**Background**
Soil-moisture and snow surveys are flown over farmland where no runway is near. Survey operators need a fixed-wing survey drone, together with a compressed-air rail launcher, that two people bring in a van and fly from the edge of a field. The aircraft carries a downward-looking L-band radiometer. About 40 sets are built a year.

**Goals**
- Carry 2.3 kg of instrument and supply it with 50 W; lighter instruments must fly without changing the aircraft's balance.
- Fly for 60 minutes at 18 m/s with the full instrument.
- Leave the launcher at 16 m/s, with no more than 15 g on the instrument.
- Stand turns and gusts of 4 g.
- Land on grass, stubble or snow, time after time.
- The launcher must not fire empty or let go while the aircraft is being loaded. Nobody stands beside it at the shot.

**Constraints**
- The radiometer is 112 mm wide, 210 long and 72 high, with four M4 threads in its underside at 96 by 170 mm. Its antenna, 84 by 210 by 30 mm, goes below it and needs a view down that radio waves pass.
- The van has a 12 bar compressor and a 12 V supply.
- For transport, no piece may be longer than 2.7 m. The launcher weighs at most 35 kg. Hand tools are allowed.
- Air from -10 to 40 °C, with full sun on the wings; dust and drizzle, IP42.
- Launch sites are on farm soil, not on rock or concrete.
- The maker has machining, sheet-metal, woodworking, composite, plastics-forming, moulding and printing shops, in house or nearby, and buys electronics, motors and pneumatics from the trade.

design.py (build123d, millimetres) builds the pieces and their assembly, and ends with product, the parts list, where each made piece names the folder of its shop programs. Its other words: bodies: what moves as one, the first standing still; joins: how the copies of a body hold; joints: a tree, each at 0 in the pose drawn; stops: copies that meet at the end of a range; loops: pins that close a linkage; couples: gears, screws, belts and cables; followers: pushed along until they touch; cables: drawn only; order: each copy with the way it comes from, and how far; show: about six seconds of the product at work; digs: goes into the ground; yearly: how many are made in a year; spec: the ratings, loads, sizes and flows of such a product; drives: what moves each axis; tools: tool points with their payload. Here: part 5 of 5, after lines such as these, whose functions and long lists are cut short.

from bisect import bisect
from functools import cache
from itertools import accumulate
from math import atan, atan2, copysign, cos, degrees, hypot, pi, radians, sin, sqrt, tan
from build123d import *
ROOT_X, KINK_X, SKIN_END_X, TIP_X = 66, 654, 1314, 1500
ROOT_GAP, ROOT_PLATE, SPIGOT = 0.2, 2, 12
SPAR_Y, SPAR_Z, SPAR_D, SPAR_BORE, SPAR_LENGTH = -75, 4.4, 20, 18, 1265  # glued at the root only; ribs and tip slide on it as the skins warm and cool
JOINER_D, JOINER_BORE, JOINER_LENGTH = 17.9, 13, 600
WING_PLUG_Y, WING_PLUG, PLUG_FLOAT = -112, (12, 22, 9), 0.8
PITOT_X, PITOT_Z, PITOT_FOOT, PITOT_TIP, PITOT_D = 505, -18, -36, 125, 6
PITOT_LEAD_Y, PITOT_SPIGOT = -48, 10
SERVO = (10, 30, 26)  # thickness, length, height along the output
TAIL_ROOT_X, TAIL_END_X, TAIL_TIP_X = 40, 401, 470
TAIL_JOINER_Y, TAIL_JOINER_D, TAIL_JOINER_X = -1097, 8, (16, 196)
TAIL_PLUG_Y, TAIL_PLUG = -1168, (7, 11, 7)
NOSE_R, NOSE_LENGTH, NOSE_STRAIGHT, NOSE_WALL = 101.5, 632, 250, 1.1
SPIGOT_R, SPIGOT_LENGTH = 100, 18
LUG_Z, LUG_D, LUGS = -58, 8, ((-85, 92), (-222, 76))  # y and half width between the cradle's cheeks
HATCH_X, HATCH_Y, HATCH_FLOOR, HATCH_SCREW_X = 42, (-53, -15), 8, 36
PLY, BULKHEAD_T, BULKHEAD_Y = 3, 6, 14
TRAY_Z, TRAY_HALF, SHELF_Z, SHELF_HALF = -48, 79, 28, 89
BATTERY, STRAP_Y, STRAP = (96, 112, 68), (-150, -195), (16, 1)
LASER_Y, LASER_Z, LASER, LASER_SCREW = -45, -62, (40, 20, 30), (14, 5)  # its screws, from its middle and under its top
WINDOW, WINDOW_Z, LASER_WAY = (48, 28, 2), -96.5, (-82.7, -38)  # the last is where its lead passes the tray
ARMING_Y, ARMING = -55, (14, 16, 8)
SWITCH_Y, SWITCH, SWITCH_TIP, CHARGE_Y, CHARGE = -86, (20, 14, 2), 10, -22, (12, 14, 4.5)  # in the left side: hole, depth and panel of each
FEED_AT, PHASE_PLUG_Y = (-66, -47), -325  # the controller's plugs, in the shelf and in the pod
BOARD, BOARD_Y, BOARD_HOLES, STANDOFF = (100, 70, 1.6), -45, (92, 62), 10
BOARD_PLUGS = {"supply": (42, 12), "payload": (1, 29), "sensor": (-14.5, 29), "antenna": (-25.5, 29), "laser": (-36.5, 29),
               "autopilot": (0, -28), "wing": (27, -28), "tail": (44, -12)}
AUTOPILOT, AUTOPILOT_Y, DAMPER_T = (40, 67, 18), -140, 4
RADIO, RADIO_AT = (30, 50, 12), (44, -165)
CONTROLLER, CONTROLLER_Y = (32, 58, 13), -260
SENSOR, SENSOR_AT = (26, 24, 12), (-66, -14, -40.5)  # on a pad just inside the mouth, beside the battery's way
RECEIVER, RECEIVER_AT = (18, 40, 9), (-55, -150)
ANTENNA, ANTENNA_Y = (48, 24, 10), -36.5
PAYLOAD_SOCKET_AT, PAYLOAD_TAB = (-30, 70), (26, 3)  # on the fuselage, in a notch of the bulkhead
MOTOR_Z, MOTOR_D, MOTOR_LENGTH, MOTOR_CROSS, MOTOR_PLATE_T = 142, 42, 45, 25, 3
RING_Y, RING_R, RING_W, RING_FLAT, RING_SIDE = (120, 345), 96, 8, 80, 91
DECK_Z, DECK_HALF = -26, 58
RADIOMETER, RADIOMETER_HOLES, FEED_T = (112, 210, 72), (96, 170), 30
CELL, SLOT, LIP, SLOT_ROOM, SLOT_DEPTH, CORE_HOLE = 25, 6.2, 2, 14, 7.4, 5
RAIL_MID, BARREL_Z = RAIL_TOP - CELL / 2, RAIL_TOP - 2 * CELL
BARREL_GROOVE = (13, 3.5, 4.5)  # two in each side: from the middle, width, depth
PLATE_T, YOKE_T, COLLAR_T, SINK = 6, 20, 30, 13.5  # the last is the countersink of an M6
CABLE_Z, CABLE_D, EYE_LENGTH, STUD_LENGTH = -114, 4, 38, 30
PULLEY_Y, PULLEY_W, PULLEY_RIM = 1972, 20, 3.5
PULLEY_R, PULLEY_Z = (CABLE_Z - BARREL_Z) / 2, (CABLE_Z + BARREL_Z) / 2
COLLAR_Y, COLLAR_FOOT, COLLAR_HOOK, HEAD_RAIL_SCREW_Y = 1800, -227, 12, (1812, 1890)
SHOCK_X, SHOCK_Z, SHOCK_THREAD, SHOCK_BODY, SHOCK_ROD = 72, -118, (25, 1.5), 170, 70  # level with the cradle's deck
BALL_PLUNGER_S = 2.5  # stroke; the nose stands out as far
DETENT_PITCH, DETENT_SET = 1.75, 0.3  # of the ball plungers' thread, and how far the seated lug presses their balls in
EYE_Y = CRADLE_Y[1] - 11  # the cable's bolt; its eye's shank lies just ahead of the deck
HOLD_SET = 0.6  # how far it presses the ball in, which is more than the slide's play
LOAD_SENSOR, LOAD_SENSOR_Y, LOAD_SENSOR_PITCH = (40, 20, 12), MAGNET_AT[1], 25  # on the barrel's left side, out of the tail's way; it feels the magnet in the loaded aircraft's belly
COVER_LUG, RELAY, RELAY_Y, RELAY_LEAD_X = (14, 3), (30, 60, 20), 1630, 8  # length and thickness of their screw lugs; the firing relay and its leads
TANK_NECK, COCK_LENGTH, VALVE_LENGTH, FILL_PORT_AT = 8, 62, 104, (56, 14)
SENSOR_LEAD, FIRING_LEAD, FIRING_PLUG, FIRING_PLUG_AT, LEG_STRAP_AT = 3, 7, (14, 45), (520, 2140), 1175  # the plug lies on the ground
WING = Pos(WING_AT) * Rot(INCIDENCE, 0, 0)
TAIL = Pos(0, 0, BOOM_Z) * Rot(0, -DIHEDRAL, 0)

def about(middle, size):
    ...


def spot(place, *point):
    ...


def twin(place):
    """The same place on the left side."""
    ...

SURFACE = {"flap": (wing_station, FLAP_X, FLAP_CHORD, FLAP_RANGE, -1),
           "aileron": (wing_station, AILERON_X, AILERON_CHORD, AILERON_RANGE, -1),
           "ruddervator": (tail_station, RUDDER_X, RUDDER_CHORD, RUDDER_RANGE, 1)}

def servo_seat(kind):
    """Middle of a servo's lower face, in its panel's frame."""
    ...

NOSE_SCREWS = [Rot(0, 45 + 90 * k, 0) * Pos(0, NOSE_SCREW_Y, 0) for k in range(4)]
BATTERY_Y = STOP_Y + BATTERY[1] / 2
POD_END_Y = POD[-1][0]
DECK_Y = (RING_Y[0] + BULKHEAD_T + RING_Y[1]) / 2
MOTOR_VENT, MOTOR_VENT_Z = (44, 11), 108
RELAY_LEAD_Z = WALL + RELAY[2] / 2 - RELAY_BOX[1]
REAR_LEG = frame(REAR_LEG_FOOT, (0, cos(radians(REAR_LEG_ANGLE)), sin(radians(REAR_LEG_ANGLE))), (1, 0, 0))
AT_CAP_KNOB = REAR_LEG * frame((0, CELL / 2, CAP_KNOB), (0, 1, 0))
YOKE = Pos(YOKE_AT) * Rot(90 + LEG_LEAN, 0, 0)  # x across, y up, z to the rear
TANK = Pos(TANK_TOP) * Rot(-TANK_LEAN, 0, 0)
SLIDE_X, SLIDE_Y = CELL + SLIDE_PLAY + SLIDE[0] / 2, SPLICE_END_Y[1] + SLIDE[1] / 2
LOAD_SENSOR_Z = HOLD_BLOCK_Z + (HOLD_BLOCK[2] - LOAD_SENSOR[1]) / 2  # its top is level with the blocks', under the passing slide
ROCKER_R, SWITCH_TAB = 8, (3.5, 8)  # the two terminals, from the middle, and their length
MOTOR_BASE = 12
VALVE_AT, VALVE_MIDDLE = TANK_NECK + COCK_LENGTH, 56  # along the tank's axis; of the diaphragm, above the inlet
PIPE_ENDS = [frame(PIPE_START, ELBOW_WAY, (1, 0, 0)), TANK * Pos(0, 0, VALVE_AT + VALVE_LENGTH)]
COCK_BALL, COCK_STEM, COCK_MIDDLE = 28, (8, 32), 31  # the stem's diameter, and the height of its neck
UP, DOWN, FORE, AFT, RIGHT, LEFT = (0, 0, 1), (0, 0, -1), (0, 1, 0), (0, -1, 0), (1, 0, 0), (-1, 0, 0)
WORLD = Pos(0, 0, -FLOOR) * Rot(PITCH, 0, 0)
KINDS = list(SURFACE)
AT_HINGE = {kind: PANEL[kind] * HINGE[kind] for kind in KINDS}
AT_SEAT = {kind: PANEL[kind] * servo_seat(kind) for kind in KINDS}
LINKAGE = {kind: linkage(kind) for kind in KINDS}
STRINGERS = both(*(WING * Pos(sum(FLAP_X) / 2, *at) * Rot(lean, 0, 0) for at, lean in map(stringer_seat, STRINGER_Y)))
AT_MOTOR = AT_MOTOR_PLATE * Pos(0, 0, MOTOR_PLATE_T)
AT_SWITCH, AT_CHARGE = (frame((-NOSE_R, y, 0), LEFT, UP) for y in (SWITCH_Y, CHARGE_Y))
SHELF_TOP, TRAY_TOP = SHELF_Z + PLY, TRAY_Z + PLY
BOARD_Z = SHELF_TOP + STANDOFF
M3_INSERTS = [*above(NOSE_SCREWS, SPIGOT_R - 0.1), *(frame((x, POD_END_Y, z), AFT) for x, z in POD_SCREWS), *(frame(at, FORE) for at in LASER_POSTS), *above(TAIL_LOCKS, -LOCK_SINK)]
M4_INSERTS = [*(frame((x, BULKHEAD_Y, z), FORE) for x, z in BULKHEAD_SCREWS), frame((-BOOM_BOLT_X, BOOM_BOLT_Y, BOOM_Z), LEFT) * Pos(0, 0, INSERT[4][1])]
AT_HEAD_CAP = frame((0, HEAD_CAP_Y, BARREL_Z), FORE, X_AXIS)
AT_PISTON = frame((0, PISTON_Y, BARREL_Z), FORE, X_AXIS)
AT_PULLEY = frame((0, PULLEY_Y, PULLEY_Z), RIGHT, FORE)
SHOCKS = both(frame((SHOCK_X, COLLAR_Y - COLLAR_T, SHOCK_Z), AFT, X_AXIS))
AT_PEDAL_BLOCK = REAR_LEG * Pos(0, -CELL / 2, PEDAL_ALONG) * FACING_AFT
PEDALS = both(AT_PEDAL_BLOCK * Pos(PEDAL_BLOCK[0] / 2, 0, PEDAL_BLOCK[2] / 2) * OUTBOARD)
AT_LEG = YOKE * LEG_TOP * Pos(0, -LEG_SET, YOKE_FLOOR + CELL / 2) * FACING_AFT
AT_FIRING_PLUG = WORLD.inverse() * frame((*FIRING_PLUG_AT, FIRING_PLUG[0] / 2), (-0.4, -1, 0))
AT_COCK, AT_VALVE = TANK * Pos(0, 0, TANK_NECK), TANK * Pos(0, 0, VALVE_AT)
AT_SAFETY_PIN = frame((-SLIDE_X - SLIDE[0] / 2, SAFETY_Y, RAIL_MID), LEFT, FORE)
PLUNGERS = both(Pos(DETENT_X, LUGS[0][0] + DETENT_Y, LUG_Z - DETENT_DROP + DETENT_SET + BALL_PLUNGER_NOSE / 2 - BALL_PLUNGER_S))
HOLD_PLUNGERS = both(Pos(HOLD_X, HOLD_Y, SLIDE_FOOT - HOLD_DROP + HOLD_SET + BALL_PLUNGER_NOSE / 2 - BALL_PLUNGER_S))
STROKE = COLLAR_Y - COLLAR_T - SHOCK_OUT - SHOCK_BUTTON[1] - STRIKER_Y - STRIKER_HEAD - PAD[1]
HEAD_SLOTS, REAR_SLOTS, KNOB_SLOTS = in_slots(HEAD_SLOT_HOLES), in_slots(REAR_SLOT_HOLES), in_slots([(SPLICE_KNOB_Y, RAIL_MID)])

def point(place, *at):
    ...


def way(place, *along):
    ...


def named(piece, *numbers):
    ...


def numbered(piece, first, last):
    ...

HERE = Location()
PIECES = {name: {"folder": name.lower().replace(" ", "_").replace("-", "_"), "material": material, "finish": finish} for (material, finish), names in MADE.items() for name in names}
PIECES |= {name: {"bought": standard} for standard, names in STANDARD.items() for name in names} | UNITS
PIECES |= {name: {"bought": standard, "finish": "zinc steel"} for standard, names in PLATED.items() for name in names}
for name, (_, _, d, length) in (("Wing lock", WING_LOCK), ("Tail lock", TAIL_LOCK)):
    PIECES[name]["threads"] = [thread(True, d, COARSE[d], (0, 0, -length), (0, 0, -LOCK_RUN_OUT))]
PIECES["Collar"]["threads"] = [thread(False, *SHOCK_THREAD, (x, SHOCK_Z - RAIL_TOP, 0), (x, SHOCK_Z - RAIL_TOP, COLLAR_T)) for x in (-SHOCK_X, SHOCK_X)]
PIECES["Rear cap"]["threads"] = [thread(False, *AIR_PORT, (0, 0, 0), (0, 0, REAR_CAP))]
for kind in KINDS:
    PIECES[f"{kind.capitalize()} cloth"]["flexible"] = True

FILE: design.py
bodies = {"launcher": [], "aircraft": [],
          "carriage": ["Cradle-1", "Cable eye-1", "Eye screw-1", "Eye nut-1", *numbered("Slide screw", 1, 6), *numbered("Striker screw", 1, 4), *numbered("Detent screw", 1, 4),
                       *(name for piece in ("Slide", "Hold-back seat", "Striker", "Striker pad", "Detent block", "Ball plunger") for name in named(piece, 1, 2))],
          "piston": ["Piston-1", "Piston seal-1", "Cable stud-1"], "pulley": ["Pulley-1", *named("Bearing outer ring", 1, 2)],
          "right buffer": ["Shock rod-1"], "left buffer": ["Shock rod-2"], "right detent": ["Plunger ball-1"], "left detent": ["Plunger ball-2"],
          "right hold-back": ["Plunger ball-3"], "left hold-back": ["Plunger ball-4"],
          "safety pin": ["Safety pin-1"], "shut-off": ["Shut-off handle-1"], "main switch": ["Main switch rocker-1"], "propeller": ["Motor bell-1", "Propeller-1", "Spinner nut-1"]}
SAFETY_PULL, SIDES = 120, ("right", "left")

joints = [
    {"name": "launch", "type": "slide", "on": "launcher", "moves": "carriage", "at": point(HERE, 0, SLIDE_Y, RAIL_MID), "axis": way(HERE, *FORE), "range": [0, STROKE],
     "after": {"safety pin": SAFETY_PULL}},
    {"name": "safety pin", "type": "slide", "on": "launcher", "moves": "safety pin", "at": point(AT_SAFETY_PIN, 0, 0, 0), "axis": way(HERE, *LEFT), "range": [0, SAFETY_PULL], "loose": True},
    {"name": "shut-off", "type": "hinge", "on": "launcher", "moves": "shut-off", "at": point(AT_COCK, 0, 0, COCK_MIDDLE), "axis": way(AT_COCK, *LEFT), "range": [0, 90],
     "holds_by": ["Shut-off handle-1", "Shut-off valve-1"]},
    {"name": "piston", "type": "slide", "on": "launcher", "moves": "piston", "at": point(AT_PISTON, 0, 0, 0), "axis": way(HERE, *AFT), "range": [0, STROKE]},
    {"name": "pulley", "type": "hinge", "on": "launcher", "moves": "pulley", "at": point(AT_PULLEY, 0, 0, 0), "axis": way(HERE, *LEFT)},
    *({"name": f"{side} buffer", "type": "slide", "on": "launcher", "moves": f"{side} buffer", "at": point(place, 0, 0, 0), "axis": way(HERE, *FORE), "range": [0, SHOCK_ROD]}
      for side, place in zip(SIDES, SHOCKS)),
    # Two balls hold the aircraft in the cradle with 70 N, and two more the carriage on the rail with 85 N; with 30 N of weight, each is over twice the propeller's 45 N
    *({"name": f"{side} {name}", "type": "slide", "on": on, "moves": f"{side} {name}", "at": point(place, 0, 0, 0), "axis": way(HERE, *UP), "range": [pressed - BALL_PLUNGER_S, pressed]}
      for name, on, places, pressed in (("detent", "carriage", PLUNGERS, DETENT_SET), ("hold-back", "launcher", HOLD_PLUNGERS, HOLD_SET)) for side, place in zip(SIDES, places)),
    {"name": "main switch", "type": "hinge", "on": "aircraft", "moves": "main switch", "at": point(AT_SWITCH, 0, 0, 0), "axis": way(AT_SWITCH, *RIGHT), "range": [-2 * SWITCH_TIP, 0],
     "holds_by": ["Main switch rocker-1", "Main switch-1"]},
    {"name": "release", "type": "slide", "on": "carriage", "moves": "aircraft", "at": point(HERE, 0, LUGS[0][0], LUG_Z), "axis": way(HERE, *FORE), "range": [0, 1400], "comes_out": True},
    {"name": "propeller", "type": "hinge", "on": "aircraft", "moves": "propeller", "at": point(AT_MOTOR, 0, 0, 0), "axis": way(HERE, *FORE)},
]
# In the field the spade is trodden in by the pedals until the rear leg's end meets the ground.
# The spade then takes the recoil: 1.3 kN along the rear leg, 85 kPa on the soil; the cap knob holds the leg shut with 0.5 kN. Nobody stands at the launcher when it fires.
# The aircraft is loaded and armed with the safety pin in and the tank shut off. The crew opens the tank, stands clear, draws the pin by its lanyard, and fires.
# The buffers take the blow first and are squeezed by 59 mm at 3.9 kN, so the shock absorbers' rods never run faster than 4.7 m/s; each takes 120 J.
# With the tank on its head the launcher's weight holds 467 N m about the spade, against 445 at the start of the shot; a rope from the yoke's web to a ground anchor adds 201.
# The relay does not fire an empty cradle. After its pulse the valve vents the barrel, and the carriage is drawn back by hand onto its hold-back and pinned.
# For its cases the launcher comes apart: seven knobs free the tail rail and the three legs; a hose nut and then the four hanger screws free the tank.
drives = [{"joint": "launch", "by": ["Barrel-1", "Piston-1"], "rated": 1090, "peak": 1360, "speed": 16000},  # 40 mm bore at 8.8 and 11 bar
          {"joint": "propeller", "by": ["Motor base-1", "Motor bell-1"], "rated": 0.9, "peak": 1.3, "speed": 45000}]  # 0.024 N m an ampere
joins, loops = [], []


def join(how, piece, *others):
    joins.extend([piece, other, how] for other in others)


def put(names, place=HERE, along=UP, travel=40):
    return {"put": [names] if isinstance(names, str) else list(names), "from": way(place, *along), "travel": travel}


def put_each(names, places, along=UP, travel=40):
    return [put(name, place, along, travel) for name, place in zip(names, places)]


def group(name, first, *steps):
    return {"group": name, "steps": [{"put": [first] if isinstance(first, str) else first}, *steps]}


def hinge_battens(kind, left):
    """The one in the wing, and the one in the surface."""
    return named("Hinge batten" if kind == "flap" else "Aileron batten", 2 * left + 1, 2 * left + 2)


def control_surface(kind, left):
    """Bodies, joints and drive of one control surface; gives the steps that build it and those that fit its servo."""
    side, n, title = ("right", "left")[left], KINDS.index(kind) + 1 + 3 * left, kind.capitalize()
    name, tail, horn_side = f"{side} {kind}", kind == "ruddervator", SURFACE[kind][4]
    hinge, seat, arm, rear, front = (twin(place) if left else place for place in (AT_HINGE[kind], AT_SEAT[kind], *LINKAGE[kind][:3]))
    top, bottom = [f"Ruddervator half {half}-{left + 1}" for half in ("BA" if left else "AB")] if tail else (f"{title} top {side}-1", f"{title} bottom {side}-1")
    cloth, horn, case, output, push_rod = f"{title} cloth-{left + 1}", f"{title} horn-{left + 1}", f"Servo case-{n}", f"Servo output-{n}", f"Push rod-{n}"
    clevises, pins, nuts, screws, lug_screws = (named(piece, 2 * n - 1, 2 * n) for piece in ("Clevis", "Clevis pin", "Rod nut", "Cover screw", "Servo screw"))
    battens = [] if tail else hinge_battens(kind, left)
    bodies.update({name: [top, bottom, cloth, horn, *battens[1:]], f"{name} arm": [output], f"{name} rod": [push_rod, *clevises, *pins, *nuts]})
    axis = way(hinge, *RIGHT)
    joints.extend([
        {"name": name, "type": "hinge", "on": "aircraft", "moves": name, "at": point(hinge, 0, 0, 0), "axis": axis, "range": list(SURFACE[kind][3]), "flexes": cloth},
        {"name": f"{name} servo", "type": "hinge", "on": "aircraft", "moves": f"{name} arm", "at": point(arm, 0, 0, 0), "axis": axis},
        {"name": f"{name} rod", "type": "hinge", "on": f"{name} arm", "moves": f"{name} rod", "at": point(front, 0, 0, 0), "axis": axis}])
    loops.append({"between": [f"{name} rod", name], "at": point(rear, 0, 0, 0), "axis": axis})
    drives.append({"joint": name, "by": [case, output], "rated": 0.4, "peak": 0.8, "speed": 400})
    join("glue", cloth, top, bottom, *([f"Tail panel {side}-1", f"Hinge strip {side}-1"] if tail else [f"Lower skin {side}-1", f"Upper skin {side}-1", *battens]))
    join("glue", top, *battens[1:])
    join("glue", horn, top, bottom)
    joins.extend([clevis, pin, "press"] for clevis, pin in zip(clevises, pins))
    horn_way = (0, 0, horn_side)
    return ([group(name, bottom, put(cloth, hinge), *(put(piece, hinge) for piece in (*battens[1:], top)), put(horn, hinge, horn_way)), put(f"@{name}", hinge, AFT, 60)],
            [put([case, output], seat, DOWN, 50), put(lug_screws, seat, DOWN, 25),
             put(f"Tail cover-{left + 1}" if tail else f"Servo cover-{n - left}", seat, DOWN), put(screws, seat, DOWN, 20),
             group(f"{name} rod", push_rod, *put_each(nuts + clevises, (rear, front) * 2, FORE, 20)),
             put(f"@{name} rod", hinge, horn_way), *put_each(pins, (rear, front), RIGHT, 12)])


def wing_steps(left):
    side, n = ("right", "left")[left], left + 1
    outward, inward = (LEFT, RIGHT) if left else (RIGHT, LEFT)
    upper, lower, root, tip = (f"{piece} {side}-1" for piece in ("Upper skin", "Lower skin", "Root rib", "Wing tip"))
    ribs = [*numbered("Inner rib", 3 * n - 2, 3 * n), f"Middle rib-{n}", f"Outer rib-{n}"]
    frames, dowels = (named(piece, 2 * n - 1, 2 * n) for piece in ("Servo frame", "Edge dowel"))
    battens = [hinge_battens(kind, left)[0] for kind in KINDS[:2]]
    stringers = numbered("Stringer", 3 * n - 2, 3 * n)
    spar, pin, plug = f"Spar-{n}", f"Incidence pin-{2 * n - 1}", f"Wing plug-{n}"
    (flap_built, flap_fitted), (aileron_built, aileron_fitted) = control_surface("flap", left), control_surface("aileron", left)
    join("glue", upper, root, tip, *ribs, *battens, *stringers, *dowels)
    for rib in ribs[:3]:
        join("glue", rib, *stringers)
    join("glue", lower, root, tip, *ribs, *frames, *dowels)
    join("glue", root, spar, pin, plug)
    pitot = [] if left else [put("Pitot pylon-1", WING, DOWN), put("Pitot probe-1", WING, FORE, 60)]
    return [group(f"{side} wing", lower, put(frames, WING),
                  group(f"{side} spar", spar, *(put(rib, WING, outward, SPAR_LENGTH) for rib in ribs)), put(f"@{side} spar", WING),
                  *flap_built, *aileron_built, put(battens + dowels, WING), *put_each(stringers, STRINGERS[:3]), put(upper, WING),
                  group(f"{side} root", root, put([pin, plug], WING, inward)), put(f"@{side} root", WING, inward), put(tip, WING, outward),
                  *flap_fitted, *aileron_fitted, *pitot),
            put(f"@{side} wing", WING, outward, JOINER_LENGTH / 2), put(f"Wing lock ring-{n}", WING), put(f"Wing lock-{n}", WING)]


def tail_steps(left):
    side, n, place = ("right", "left")[left], left + 1, twin(TAIL) if left else TAIL
    outward, inward = (LEFT, RIGHT) if left else (RIGHT, LEFT)
    panel, strip, tip, plug, insert = f"Tail panel {side}-1", f"Hinge strip {side}-1", f"Tail tip-{n}", f"Tail plug-{n}", f"Insert M3-{10 + n}"
    in_fitting = [f"Tail joiner-{n}", f"Incidence pin-{2 * n}", f"Tail socket-{n}"]
    built, fitted = control_surface("ruddervator", left)
    join("glue", panel, strip, tip, plug)
    join("press", "Tail fitting-1", insert)  # heat-set
    join("glue", "Tail fitting-1", *in_fitting)
    return [put(in_fitting, place, outward), put(insert, place, travel=15),
            group(f"{side} tail", panel, put(plug, place, inward), *built, put(strip, place, DOWN), put(tip, place, outward), *fitted),
            put(f"@{side} tail", place, outward, TAIL_JOINER_X[1]), *(put(f"{piece}-{n}", place, travel=15) for piece in ("Tail lock ring", "Tail lock"))]


join("glue", "Fuselage-1", "Front lug-1", "Rear lug-1", "Laser window-1", "Arming socket-1", "Wing joiner-1", *named("Wing socket", 1, 2))
join("glue", "Rail-1", "Rail joiner-1")
join("press", "Fuselage-1", *numbered("Insert M3", 1, 10), *numbered("Insert M4", 1, 5), *named("Insert M6", 1, 2))  # heat-set
for socket, plug in (("Arming socket", "Arming plug"), ("Current sensor", "Battery plug"), ("Controller socket", "Controller plug"), ("Phase socket", "Phase plug")):
    join("press", f"{socket}-1", f"{plug}-1")  # held by its sprung contacts
join("snap", "Main switch-1", "Fuselage-1")
join("glue", "Antenna hatch-1", "Positioning antenna-1")
join("glue", "Fuselage-1", "Belly magnet-1", "Inlet gauze right-1", "Inlet gauze left-1")
join("glue", "Motor plate-1", "Outlet gauze-1")
join("glue", "Vent grommet-1", "Lead gauze-1")
join("glue", "Fuselage-1", "Current sensor-1", "Belly skid-1")  # on mounting tape
join("glue", "Battery tray-1", "Battery cleat-1")
join("glue", "Avionics shelf-1", "Controller socket-1")
join("glue", "Avionics shelf-1", "Damper-1", "Radio modem-1", "Receiver-1", "Motor controller-1")  # on mounting tape
join("glue", "Damper-1", "Autopilot-1")  # on mounting tape
for strap in named("Battery strap", 1, 2):
    join("tie", strap, "Battery-1", "Battery tray-1")  # closed by hook and loop
for holder in ("Bulkhead-1", *named("Payload ring", 1, 2)):
    join("glue", holder, *numbered("Payload rod", 1, 4))
join("glue", "Instrument tray-1", *named("Payload ring", 1, 2), "Radiometer antenna-1")
join("glue", "Nose shell-1", "Nose shell-2", "Seam bow-1", *named("Seam strip", 1, 2))
join("glue", "Nose shell-2", "Seam bow-1", *named("Seam strip", 1, 2))
join("glue", "Pitot pylon-1", "Lower skin right-1", "Pitot probe-1")
join("glue", "Boom-1", "Tail fitting-1", "Boom sleeve-1")
join("tie", "Leg strap-1", "Front leg-1")  # closed by hook and loop
join("press", "Pulley-1", *named("Bearing outer ring", 1, 2))
join("glue", "Relay box-1", "Firing relay-1")  # on mounting tape
for n in (1, 2):
    join("press", f"Slide-{n}", f"Hold-back seat-{n}")

aircraft = group(
    "aircraft", "Fuselage-1",
    *put_each(numbered("Insert M3", 1, 10), M3_INSERTS, travel=15), *put_each(numbered("Insert M4", 1, 5), M4_INSERTS, travel=20), put(named("Insert M6", 1, 2), WING, travel=20),
    put(["Front lug-1", "Rear lug-1"], along=RIGHT, travel=240), put("Laser window-1", along=DOWN), put("Belly skid-1", along=DOWN),
    put("Belly magnet-1", travel=15), put("Inlet gauze right-1", along=LEFT, travel=20), put("Inlet gauze left-1", along=RIGHT, travel=20),
    {"put": ["Laser altimeter-1"], "path": [way(HERE, 0, 10, 0), way(HERE, 0, 0, 25), way(HERE, 0, 90, 0)]}, put(named("Laser screw", 1, 2), along=FORE),
    put(["Arming socket-1", "Main switch-1", "Main switch rocker-1", "Charge socket-1"], along=LEFT), put("Charge socket nut-1", along=RIGHT, travel=20),
    {"put": ["Current sensor-1"], "path": [way(HERE, 10, 0, 8), way(HERE, 0, 60, 0)]},
    put("Wing socket-1", WING, RIGHT), put("Wing socket-2", WING, LEFT), put("Wing joiner-1", WING, RIGHT, 400),
    group("avionics", "Avionics shelf-1", put(numbered("Standoff", 1, 4)), put(numbered("Board screw", 1, 4), along=DOWN), put("Power board-1"), put(numbered("Board screw", 5, 8)),
          put(["Damper-1", "Radio modem-1", "Receiver-1", "Motor controller-1", "Controller socket-1"]), put("Autopilot-1")),
    put("@avionics", along=FORE, travel=330), put("Controller plug-1", along=DOWN, travel=15),
    put("Payload socket-1", along=FORE), {"put": ["Payload socket nut-1"], "path": [way(HERE, 0, -15, 0), way(HERE, 60, 0, 0), way(HERE, 0, 60, 0)]},
    group("battery tray", "Battery tray-1", put("Battery cleat-1"), put("Battery-1"), {"put": named("Battery strap", 1, 2), "in_place": "tied"}),
    put("@battery tray", along=FORE, travel=280), put("Battery plug-1", travel=15),
    group("antenna", "Antenna hatch-1", put("Positioning antenna-1", WING, DOWN)), put("@antenna", WING), put(named("Hatch screw", 1, 2), WING),
    group("tail", "Boom-1", put("Boom sleeve-1", along=RIGHT), put("Tail fitting-1", along=AFT, travel=120), *tail_steps(False), *tail_steps(True)),
    put("@tail", along=AFT, travel=120), put("Boom bolt-1", along=RIGHT, travel=60),
    group("motor", "Motor plate-1", put("Vent grommet-1", along=AFT, travel=15), put("Lead gauze-1", along=FORE, travel=15), put("Outlet gauze-1", along=AFT, travel=15), put(["Motor base-1", "Motor windings-1", "Motor bell-1"], along=AFT), put(numbered("Motor screw", 1, 4), along=FORE)),
    put("Phase socket-1", along=AFT, travel=70), put("Phase plug-1", along=AFT, travel=60), put("@motor", along=AFT), put(numbered("Pod screw", 1, 4), along=AFT, travel=15),
    group("payload", "Bulkhead-1", put(numbered("Payload rod", 1, 4), along=FORE),
          put("Payload ring-1", along=FORE, travel=260),
          group("instrument", "Instrument tray-1", put("Radiometer-1"), put(numbered("Instrument screw", 1, 4), along=DOWN), put("Radiometer antenna-1", along=DOWN)),
          put("@instrument", along=FORE, travel=260), put("Payload ring-2", along=FORE)),
    put("@payload", along=FORE), put([*numbered("Bulkhead screw", 1, 4), "Payload plug-1"], along=FORE, travel=20),
    group("nose", "Nose shell-2", put([*named("Seam strip", 1, 2), "Seam bow-1"]), put("Nose shell-1", travel=120)),
    put("@nose", along=FORE, travel=370), *put_each(numbered("Nose screw", 1, 4), NOSE_SCREWS, travel=15),
    *wing_steps(False), *wing_steps(True),
    put("Propeller-1", along=AFT), put("Spinner nut-1", along=AFT), put("Arming plug-1", along=LEFT))


def placed(steps):
    return [name for step in steps for name in (placed(step["steps"]) if "group" in step else step["put"]) if not name.startswith("@")]


bodies["aircraft"] = [name for name in placed([aircraft]) if not any(name in names for names in bodies.values())]

# The cable is threaded through head cap and gland before its eye is swaged on; here the eye comes with the carriage
# Slot nuts 1-4 hold the head plates, 5-14 the rear and leg plates, 15-16 the knobs, 17-18 the collar, 19-20 the pedal block
order = [
    {"put": ["Barrel-1"]},
    group("piston", "Piston-1", put("Piston seal-1", along=FORE), put("Cable stud-1", along=FORE)), put("@piston", along=FORE, travel=100),
    put("Gasket-1", along=FORE), put("Head cap-1", along=FORE), put([*numbered("Head cap screw", 1, 4), "Cable gland-1"], along=FORE, travel=70),
    put("Leg block-1", along=DOWN), put(numbered("Block screw", 1, 4), along=DOWN, travel=50),
    put("Rail-1"), put(named("Slot nut", 1, 3, 17, 18), along=FORE, travel=160), put(named("Slot nut", 2, 4), along=FORE, travel=60),
    put("Collar-1", along=FORE, travel=260), put(named("Slot screw", 15, 16), travel=20), put("Elbow-1", along=DOWN),
    put("Head plate-1", along=RIGHT, travel=80), put("Head plate-2", along=LEFT, travel=80),
    *put_each(numbered("Slot screw", 1, 4), HEAD_SLOTS, travel=15), put(named("Plate screw", 1, 2), along=RIGHT, travel=20), put(named("Plate screw", 3, 4), along=LEFT, travel=20),
    *(put([f"Shock absorber-{n}", f"Shock rod-{n}"], along=FORE, travel=120) for n in (1, 2)), put(named("Shock nut", 1, 2), along=FORE, travel=170),
    group("pulley", "Pulley-1", put(["Bearing outer ring-1", "Bearing inner ring-1"], along=RIGHT), put("Inner spacer-1", along=LEFT), put(["Bearing outer ring-2", "Bearing inner ring-2"], along=LEFT)),
    put("@pulley", along=FORE, travel=90), put(named("Outer spacer", 1, 2), along=FORE, travel=70), put("Pulley bolt-1", along=RIGHT, travel=90), put("Pulley nut-1", along=LEFT),
    group("keeper", "Rope keeper-1", put(named("Head bar", 1, 2), along=RIGHT, travel=60)), put("@keeper", along=FORE, travel=100),
    *(step for n, out in ((1, RIGHT), (2, LEFT)) for step in (put(f"Tank hanger-{n}", along=out, travel=15), put(named("Head bar screw", 2 * n - 1, 2 * n), along=out, travel=30))),
    put("Yoke-1", YOKE, AFT, 70), put(named("Yoke screw", 1, 2), along=RIGHT, travel=25), put(named("Yoke screw", 3, 4), along=LEFT, travel=25),
    put(named("Front leg", 1, 2), YOKE), put(named("Front leg knob", 1, 2), YOKE, travel=50),
    group("relay box", "Relay box-1", put(named("Cord grip", 1, 2), along=FORE, travel=15), put("Firing relay-1", travel=50)),
    put("@relay box", along=DOWN), put("Barrel pad-1", along=DOWN), put(numbered("Lug screw", 1, 8), along=DOWN, travel=50),
    *(step for n, out in ((1, RIGHT), (2, LEFT)) for step in (put(f"Hold-back block-{n}", along=out), put(named("Hold-back screw", 2 * n - 1, 2 * n), along=out, travel=30))),
    group("carriage", "Cradle-1", put(named("Slide", 1, 2), along=DOWN), put(numbered("Slide screw", 1, 6)), put(named("Hold-back seat", 1, 2), along=DOWN, travel=15),
          *(step for n, out, inward in ((1, RIGHT, LEFT), (2, LEFT, RIGHT)) for step in (
              put(f"Detent block-{n}", along=out), put(named("Detent screw", 2 * n - 1, 2 * n), along=inward, travel=20))),
          put(named("Striker", 1, 2)), put(named("Striker pad", 1, 2), along=FORE),
          put([*numbered("Striker screw", 1, 4), "Eye screw-1"], along=DOWN), put("Cable eye-1"), put("Eye nut-1")),
    put("@carriage", along=AFT, travel=400), put(named("Slot nut", 15, 16), along=AFT), put("Safety pin-1", along=LEFT, travel=SAFETY_PULL),
    put("Load sensor-1", along=LEFT), put(named("Sensor screw", 1, 2), along=LEFT, travel=25),
    put("Rear cap-1", along=AFT), put([*numbered("Rear cap screw", 1, 4), *named("Rail screw", 1, 2), "Breather-1"], along=AFT, travel=50),
    put("Rail joiner-1", along=AFT, travel=100),
    group("tail rail", "Tail rail-1", put(named("Slot nut", 5, 10), along=FORE, travel=80), put(named("Slot nut", 6, 11), along=FORE),
          put("Rear plate-1", along=RIGHT), put("Rear plate-2", along=LEFT), put(named("Slot screw", 5, 6), along=RIGHT, travel=20), put(named("Slot screw", 10, 11), along=LEFT, travel=20)),
    put("@tail rail", along=AFT, travel=80), put("Clamp knob-1", along=RIGHT, travel=20), put("Clamp knob-2", along=LEFT, travel=20),
    group("rear leg", "Rear leg-1", *(put(named("Slot nut", *pair), REAR_LEG, travel=420) for pair in ((19, 20), (7, 12), (8, 13), (9, 14))),
          put("Leg plate-1", along=RIGHT), put("Leg plate-2", along=LEFT),
          put(numbered("Slot screw", 7, 9), along=RIGHT, travel=20), put(numbered("Slot screw", 12, 14), along=LEFT, travel=20),
          put("Spade-1", REAR_LEG, DOWN), put(named("Spade screw", 1, 2), REAR_LEG, DOWN),
          put("Pedal block-1", AT_PEDAL_BLOCK), put(named("Leg screw", 1, 2), AT_PEDAL_BLOCK), *put_each(named("Pedal", 1, 2), PEDALS)),
    put("@rear leg", REAR_LEG, FORE, 80), put("Rear leg knob-1", along=RIGHT, travel=25), put("Rear leg knob-2", along=LEFT, travel=25), put("Cap knob-1", AT_CAP_KNOB),
    put(["Air pipe-1", *named("Hose nut", 1, 2)], PIPE_ENDS[0], travel=20),
    # Fill valve and shut-off valve are screwed home first; the firing valve, whose coil would strike them, comes straight on by its union
    group("tank", "Air tank-1", put("Fill valve-1", TANK), put(["Shut-off valve-1", "Shut-off handle-1"], TANK),
          put("Tank block-1", TANK, travel=80), put(named("Tank screw", 1, 2), TANK), put(["Firing valve-1", "Union nut-1"], TANK, travel=220)),
    put("@tank", TANK, DOWN, 25), put(named("Hanger screw", 1, 2), along=RIGHT, travel=25), put(named("Hanger screw", 3, 4), along=LEFT, travel=25),
    put("Supply plug-1"), {"put": ["Leg strap-1"], "in_place": "tied"},
    aircraft, put("@aircraft", along=FORE, travel=60),
    # The plungers are set once against the seated lug and the cocked slides, and locked; from then on these ride over their balls
    *(put([f"Ball plunger-{n}", f"Plunger ball-{n}"], along=DOWN, travel=25) for n in (1, 2, 3, 4)),
]


# Electrics
# 21.6 V, 55 A peak: battery (fused 60 A) -> its plug -> current sensor -> arming plug -> controller's plug -> motor controller (60 A) -> phase plug -> motor, all 12 AWG.
#   Pulling the arming plug cuts the drive; the controls stay alive. The controller brakes the motor electrically. The phase leads have a loop, and are plugged outside the pod.
#   The sensor sends current, voltage and the pack's temperature to the autopilot over the CAN bus.
#   The battery is charged in place. To change it: nose, payload plug, four thumb screws, battery plug; the tray then slides out with it, and the straps lie open.
# 25.2 V, 4 A: charge socket -> the sensor's tap -> battery.
# 21.6 V, 7 A: the sensor's tap, fused 7.5 A where it starts -> main switch -> power board, fused 7 A, all 18 AWG. From there:
#   21.6 V, 2.5 A, fused 4 A -> payload socket -> radiometer.
#   7.4 V, 5 A, twice (TPS54560) -> each side's three servos of 1.5 A stall, by its wing and tail plugs; their pulses come from the autopilot over the board.
#   5 V, 2 A (TPS54560) -> autopilot; radio and receiver hang on it. Six branches, each through a fast 0.5 A fuse and 1 ohm -> payload socket, both wing plugs (pitot probe),
#     current sensor, positioning antenna and laser altimeter, which share a CAN bus. A shorted branch draws under 4 A until its fuse opens, and the converter holds its 5 V.
# 12 V, 0.7 A: supply plug -> firing relay -> the firing valve's coil. The relay gives one pulse of 0.3 s, and only if the load sensor feels an aircraft's magnet as it starts.
#   The firing box with its two-hand release, and the compressor, stand apart and are left out.

def lead(d, colour, *corners, cores=1, place=HERE, sx=1, body="aircraft"):
    """A cable that runs straight from corner to corner, and is rounded at each."""
    points = [spot(WORLD, sx * p.X, p.Y, p.Z) for corner in corners for p in [spot(place, *corner)]]
    ways = [(b - a).normalized() for a, b in zip(points, points[1:])]
    through = [(points[0], ways[0])]
    for corner, before, after in zip(points[1:], ways, ways[1:]):
        reach = 3.3 * d * tan(radians(before.get_angle(after)) / 2)
        through += [(corner - before * reach, before), (corner + after * reach, after)]
    return {"d": d, "cores": cores, "finish": f"{colour} rubber", "through": [[body, list(p), list(along)] for p, along in [*through, (points[-1], ways[-1])]]}


def from_board(plug, height):
    """Up from one of the board's plugs."""
    x, y = BOARD_PLUGS[plug]
    return (x, BOARD_Y + y, BOARD_Z + BOARD[2]), (x, BOARD_Y + y, height)


def into_servo(kind):
    return [spot(servo_seat(kind), -SERVO[2] / 2 - out, 5, SERVO[0] / 2) for out in (25, 0)]


(SENSOR_REAR, SENSOR_FRONT), SENSOR_Z, SENSOR_TOP = about(SENSOR_AT[1], SENSOR[1]), SENSOR_AT[2] + SENSOR[2] / 2, SENSOR_AT[2] + SENSOR[2]
BATTERY_FRONT, ARMING_X, SWITCH_X = BATTERY_Y + BATTERY[1] / 2, ARMING[0] - NOSE_R, SWITCH[1] + SWITCH_TAB[1] - NOSE_R
FEED_FOOT, FEED_TOP, CONTROLLER_Z, PLUG_BACK = SHELF_Z - ARMING[0], SHELF_Z + ARMING[0], SHELF_TOP + 7, ROOT_X + ROOT_GAP + WING_PLUG[0]
(FEED_PLUS, FEED_MINUS), (SUPPLY_X, SUPPLY_Y, SUPPLY_Z) = about(FEED_AT[1], 8), from_board("supply", 0)[0]
CONTROLLER_REAR, CONTROLLER_FRONT = about(CONTROLLER_Y, CONTROLLER[1])
WING_SOCKET, ANTENNA_FOOT = spot(WING, ROOT_X - WING_PLUG[0], WING_PLUG_Y, SPAR_Z), spot(WING, -12, ANTENNA_Y, HATCH_FLOOR + 3 - ANTENNA[2])
RADIOMETER_REAR, PHASE_Y = DECK_Y - RADIOMETER[1] / 2, POD_END_Y - MOTOR_PLATE_T - MOTOR_BASE + 3
(RELAY_REAR, RELAY_FRONT), RELAY_Z, LEAD_DROP_Y = about(RELAY_Y, RELAY[1]), BARREL_Z - CELL + RELAY_LEAD_Z, COLLAR_Y - COLLAR_T - FIRING_LEAD
SENSOR_LEAD_X, SENSOR_LEAD_Y = -CELL - LOAD_SENSOR[2] / 2, LOAD_SENSOR_Y + LOAD_SENSOR[0] / 2
GROOVE_X, GROOVE_Z = BARREL_GROOVE[2] - CELL - SENSOR_LEAD / 2, BARREL_Z - BARREL_GROOVE[0]  # the sensor's lead is laid in the barrel's lower left groove
cables = [
    {"d": CABLE_D, "finish": "stainless steel", "through": [
        ["carriage", point(HERE, 0, EYE_Y + EYE_LENGTH, CABLE_Z), way(HERE, *FORE)],
        *(["launcher", point(at, 0, 0, PULLEY_R), way(at, *FORE)] for turn in range(0, 181, 45) for at in [Pos(0, PULLEY_Y, PULLEY_Z) * Rot(-turn, 0, 0)]),
        ["launcher", point(AT_HEAD_CAP, 0, 0, 0), way(HERE, *AFT)], ["piston", point(AT_PISTON, 0, 0, STUD_LENGTH), way(HERE, *AFT)]]},
    *(lead(d, colour, (x, BATTERY_FRONT, 2), (x, y, 2), (SENSOR_AT[0], y, 2), (SENSOR_AT[0], y, SENSOR_TOP + ARMING[0]), cores=cores)
      for x, y, d, cores, colour in ((-36, SENSOR_AT[1] - 5, 4, 1, "red"), (-30, SENSOR_AT[1], 2, 2, "grey"), (-24, SENSOR_AT[1] + 5, 4, 1, "black"))),
    lead(4, "red", (-73, SENSOR_REAR, SENSOR_Z), (-73, ARMING_Y - 4, SENSOR_Z), (-73, ARMING_Y - 4, 0), (ARMING_X, ARMING_Y - 4, 0)),
    lead(4, "red", (ARMING_X, FEED_PLUS, 0), (FEED_AT[0], FEED_PLUS, 0), (FEED_AT[0], FEED_PLUS, FEED_FOOT)),
    lead(4, "black", (FEED_AT[0], SENSOR_REAR, SENSOR_Z), (FEED_AT[0], FEED_MINUS, SENSOR_Z), (FEED_AT[0], FEED_MINUS, FEED_FOOT)),
    *(lead(4, colour, (FEED_AT[0], y, FEED_TOP), (FEED_AT[0], y, z), (FEED_AT[0], -92, z), (x, -125, z - 6), (x, -185, z - 8), (end, -208, CONTROLLER_Z), (end, CONTROLLER_FRONT, CONTROLLER_Z))
      for y, z, x, end, colour in ((FEED_PLUS, 56, -33, -6, "red"), (FEED_MINUS, 61, -27, 6, "black"))),
    *(lead(3.5, "black", (x, CONTROLLER_REAR, CONTROLLER_Z), (x, -305, CONTROLLER_Z), (x, -305, 72), (x, -250, 72), (x, -250, MOTOR_VENT_Z), (x, PHASE_PLUG_Y + ARMING[0], MOTOR_VENT_Z))
      for x in (-5, 0, 5)),
    *(lead(3.5, "black", (x, PHASE_PLUG_Y - ARMING[0], MOTOR_VENT_Z), (x, PHASE_Y, MOTOR_VENT_Z), (x, PHASE_Y, MOTOR_Z - sqrt(MOTOR_D**2 / 4 - x * x))) for x in (-5, 0, 5)),
    lead(3, "red", (CHARGE[1] - NOSE_R, CHARGE_Y, 0), (-76, CHARGE_Y, 0), (-76, CHARGE_Y, SENSOR_TOP), cores=2),
    lead(2.5, "red", (-59, SENSOR_REAR, SENSOR_Z), (-59, SWITCH_Y - SWITCH_TAB[0], SENSOR_Z), (-59, SWITCH_Y - SWITCH_TAB[0], 0), (SWITCH_X, SWITCH_Y - SWITCH_TAB[0], 0)),
    lead(2.5, "red", (SWITCH_X, SWITCH_Y + SWITCH_TAB[0], 0), (-70.5, SWITCH_Y + SWITCH_TAB[0], 0), (-70.5, SWITCH_Y + SWITCH_TAB[0], 66),
         (SUPPLY_X, SUPPLY_Y + 2.5, 66), (SUPPLY_X, SUPPLY_Y + 2.5, SUPPLY_Z)),
    lead(2.5, "black", (-61, SENSOR_FRONT, SENSOR_Z), (-61, 8, SENSOR_Z), (-61, 8, 61), (-61, SUPPLY_Y - 2.5, 61), (SUPPLY_X, SUPPLY_Y - 2.5, 61), (SUPPLY_X, SUPPLY_Y - 2.5, SUPPLY_Z)),
    lead(3, "grey", *from_board("sensor", 54), (-68, 9, 54), (-68, 9, SENSOR_Z), (-68, SENSOR_FRONT, SENSOR_Z), cores=4),
    lead(4, "grey", *from_board("autopilot", 72), (0, -115, 72), (0, -115, SHELF_TOP + DAMPER_T + AUTOPILOT[2]), cores=10),
    lead(4, "grey", *from_board("payload", PAYLOAD_SOCKET_AT[1]), *((PAYLOAD_SOCKET_AT[0], y, PAYLOAD_SOCKET_AT[1]) for y in (-8, SPIGOT_LENGTH - 10)), cores=6),
    lead(4, "grey", *((PAYLOAD_SOCKET_AT[0], y, z) for y, z in ((SPIGOT_LENGTH + 32, PAYLOAD_SOCKET_AT[1]), (70, PAYLOAD_SOCKET_AT[1]), (100, 64), (RADIOMETER_REAR + 22, 64),
                                                                (RADIOMETER_REAR + 22, DECK_Z + PLY + RADIOMETER[2]))), cores=4),
    lead(2.5, "brown", (0, RADIOMETER_REAR, 5), (0, RING_Y[0] - 10, 5), (0, RING_Y[0] - 10, -43), (0, RADIOMETER_REAR, -43), cores=2),
    lead(3, "grey", *from_board("antenna", 78), (ANTENNA_FOOT.X, ANTENNA_FOOT.Y, 78), ANTENNA_FOOT, cores=4),
    lead(3, "grey", *from_board("laser", 55), (-75, -16, 55), (-75, -16, 18), (*LASER_WAY, -8), (*LASER_WAY, -54), (-55, LASER_Y, -74), (-LASER[0] / 2, LASER_Y, -74), cores=4),
    lead(3, "grey", (AUTOPILOT[0] / 2, -122, 39), (RADIO_AT[0], -122, 39), (RADIO_AT[0], RADIO_AT[1] + RADIO[1] / 2, 39), cores=4),
    lead(3, "grey", (-AUTOPILOT[0] / 2, -116, 38), (RECEIVER_AT[0], -116, 38), (RECEIVER_AT[0], RECEIVER_AT[1] + RECEIVER[1] / 2, 38), cores=3),
    lead(3, "grey", (12, AUTOPILOT_Y - AUTOPILOT[1] / 2, 40), (12, CONTROLLER_FRONT, 40), cores=2),
    lead(3, "grey", (PLUG_BACK, WING_PLUG_Y + 6, SPAR_Z), (115, WING_PLUG_Y + 6, SPAR_Z), (135, -93, -7.3), (160, -57, -7.6), (190, PITOT_LEAD_Y, 3.6), (PITOT_X, PITOT_LEAD_Y, 3.6),
         (PITOT_X, PITOT_LEAD_Y, PITOT_Z), (PITOT_X, PITOT_FOOT, PITOT_Z), cores=4, place=WING),
    lead(SENSOR_LEAD, "black", *((SENSOR_LEAD_X, SENSOR_LEAD_Y + ahead, LOAD_SENSOR_Z) for ahead in (0, 20)),
         *((x, y, GROOVE_Z) for x, y in ((SENSOR_LEAD_X, SENSOR_LEAD_Y + 50), (GROOVE_X, SENSOR_LEAD_Y + 90), (GROOVE_X, 1390), (-31, 1420))),
         (-31, 1435, RELAY_Z), (0, 1455, RELAY_Z), (0, RELAY_REAR, RELAY_Z), cores=3, body="launcher"),
    lead(FIRING_LEAD, "black", (-RELAY_LEAD_X, RELAY_FRONT, RELAY_Z), (-RELAY_LEAD_X, LEAD_DROP_Y, RELAY_Z),
         *(spot(AT_VALVE, 0, y, VALVE_MIDDLE - z) for y, z in ((-160, 80), (-98, 80), (-98, 50))), cores=2, body="launcher"),
    lead(FIRING_LEAD, "black", (RELAY_LEAD_X, RELAY_FRONT, RELAY_Z), *((RELAY_LEAD_X, LEAD_DROP_Y, RELAY_Z - down) for down in (0, 60)),
         *(spot(AT_LEG, -(CELL + FIRING_LEAD) / 2, 0, along) for along in (150, LEG_STRAP_AT)),
         *(spot(AT_FIRING_PLUG, 0, 0, -back) for back in (170, 0)), cores=2, body="launcher"),
]

for sx in (1, -1):
    cables += [
        lead(4, "grey", *from_board("wing", 72), (BOARD_PLUGS["wing"][0], WING_SOCKET.Y, 72), (BOARD_PLUGS["wing"][0], WING_SOCKET.Y, WING_SOCKET.Z), WING_SOCKET, cores=8, sx=sx),
        lead(3, "orange", (PLUG_BACK, WING_PLUG_Y - 6, SPAR_Z), (260, WING_PLUG_Y - 6, SPAR_Z), *into_servo("flap"), cores=3, place=WING, sx=sx),
        lead(3, "orange", (PLUG_BACK, WING_PLUG_Y, SPAR_Z), (240, WING_PLUG_Y, SPAR_Z), (290, -98, 7), (660, -98, 7), *into_servo("aileron"), cores=3, place=WING, sx=sx),
        lead(3, "orange", *from_board("tail", 64), (44, -120, 64), (15, -205, 64), (15, -232, 64), (31, -239, 42), (31, -239, -20), (4, -238, -76), (4, -1040, -76),
             *(spot(TAIL, x, y, 0) for x, y in ((8, -1110), (8, TAIL_PLUG_Y), (TAIL_ROOT_X - ROOT_GAP - TAIL_PLUG[0], TAIL_PLUG_Y))), cores=3, sx=sx),
        lead(3, "orange", (TAIL_ROOT_X + TAIL_PLUG[0], TAIL_PLUG_Y, 0), (58, TAIL_PLUG_Y, 0), (58, servo_seat("ruddervator").position.Y - SERVO[1] / 2, 0), cores=3, place=TAIL, sx=sx),
    ]
SURFACES = [f"{side} {kind}" for side in ("right", "left") for kind in KINDS]

product = {
    "name": "Survey aircraft on its pneumatic launcher",
    "yearly": 40,
    "pieces": PIECES,
    "bodies": bodies,
    "joins": joins,
    "joints": joints,
    "loops": loops,
    "drives": drives,
    "couples": [{"follows": "piston", "drive": "launch", "ratio": 1, "cable": True}],
    "followers": [*({"joint": f"{side} buffer", "between": [f"Shock rod-{n}", f"Striker pad-{n}"], "toward": -1} for n, side in enumerate(SIDES, 1)),
                  *({"joint": f"{side} detent", "between": [f"Plunger ball-{n}", "Front lug-1"], "toward": 1} for n, side in enumerate(SIDES, 1)),
                  *({"joint": f"{side} hold-back", "between": [f"Plunger ball-{n + 2}", f"Hold-back seat-{n}", f"Slide-{n}"], "toward": 1} for n, side in enumerate(SIDES, 1))],
    "stops": [{"joint": "launch", "at": 0, "between": ["Slide-1", "Rear plate-1"]}, {"joint": "release", "at": 0, "between": ["Front lug-1", "Cradle-1"]}],
    "tools": [{"on": "Instrument tray-1", "at": point(HERE, 0, DECK_Y, 0), "payload_kg": 2.3}],
    "digs": ["Spade-1"],
    "cables": cables,
    "order": order,
    "show": [
        {"move": dict(zip(SURFACES, (45, -20, 25, 45, 15, -25))), "seconds": 1},
        {"move": dict(zip(SURFACES, (20, 15, -25, 20, -20, 25))), "seconds": 1},
        {"move": dict(zip(SURFACES, (10, 0, -8, 10, 0, -8))) | {"propeller": 720, "safety pin": SAFETY_PULL}, "seconds": 1},
        {"move": {"launch": STROKE, "pulley": degrees(STROKE / PULLEY_R), "propeller": 2880}, "seconds": 1.8},
        {"move": {"release": 1400, "propeller": 4680}, "seconds": 1.2, "steady": True},
    ],
    "spec": {"grams": 6600 + 2300 + 23000, "volts": 21.6, "loads": [{"in": piece, "bar": 12} for piece in ("Barrel-1", "Air pipe-1")],
             "flows": [{"of": "air", "bar": 11, "in": point(TANK, 0, 0, TANK_NECK), "out": point(AT_HEAD_CAP, 0, 7, 5), "open": {"shut-off": 0}, "shut": {"shut-off": 90}, "bore": 16}]},
}
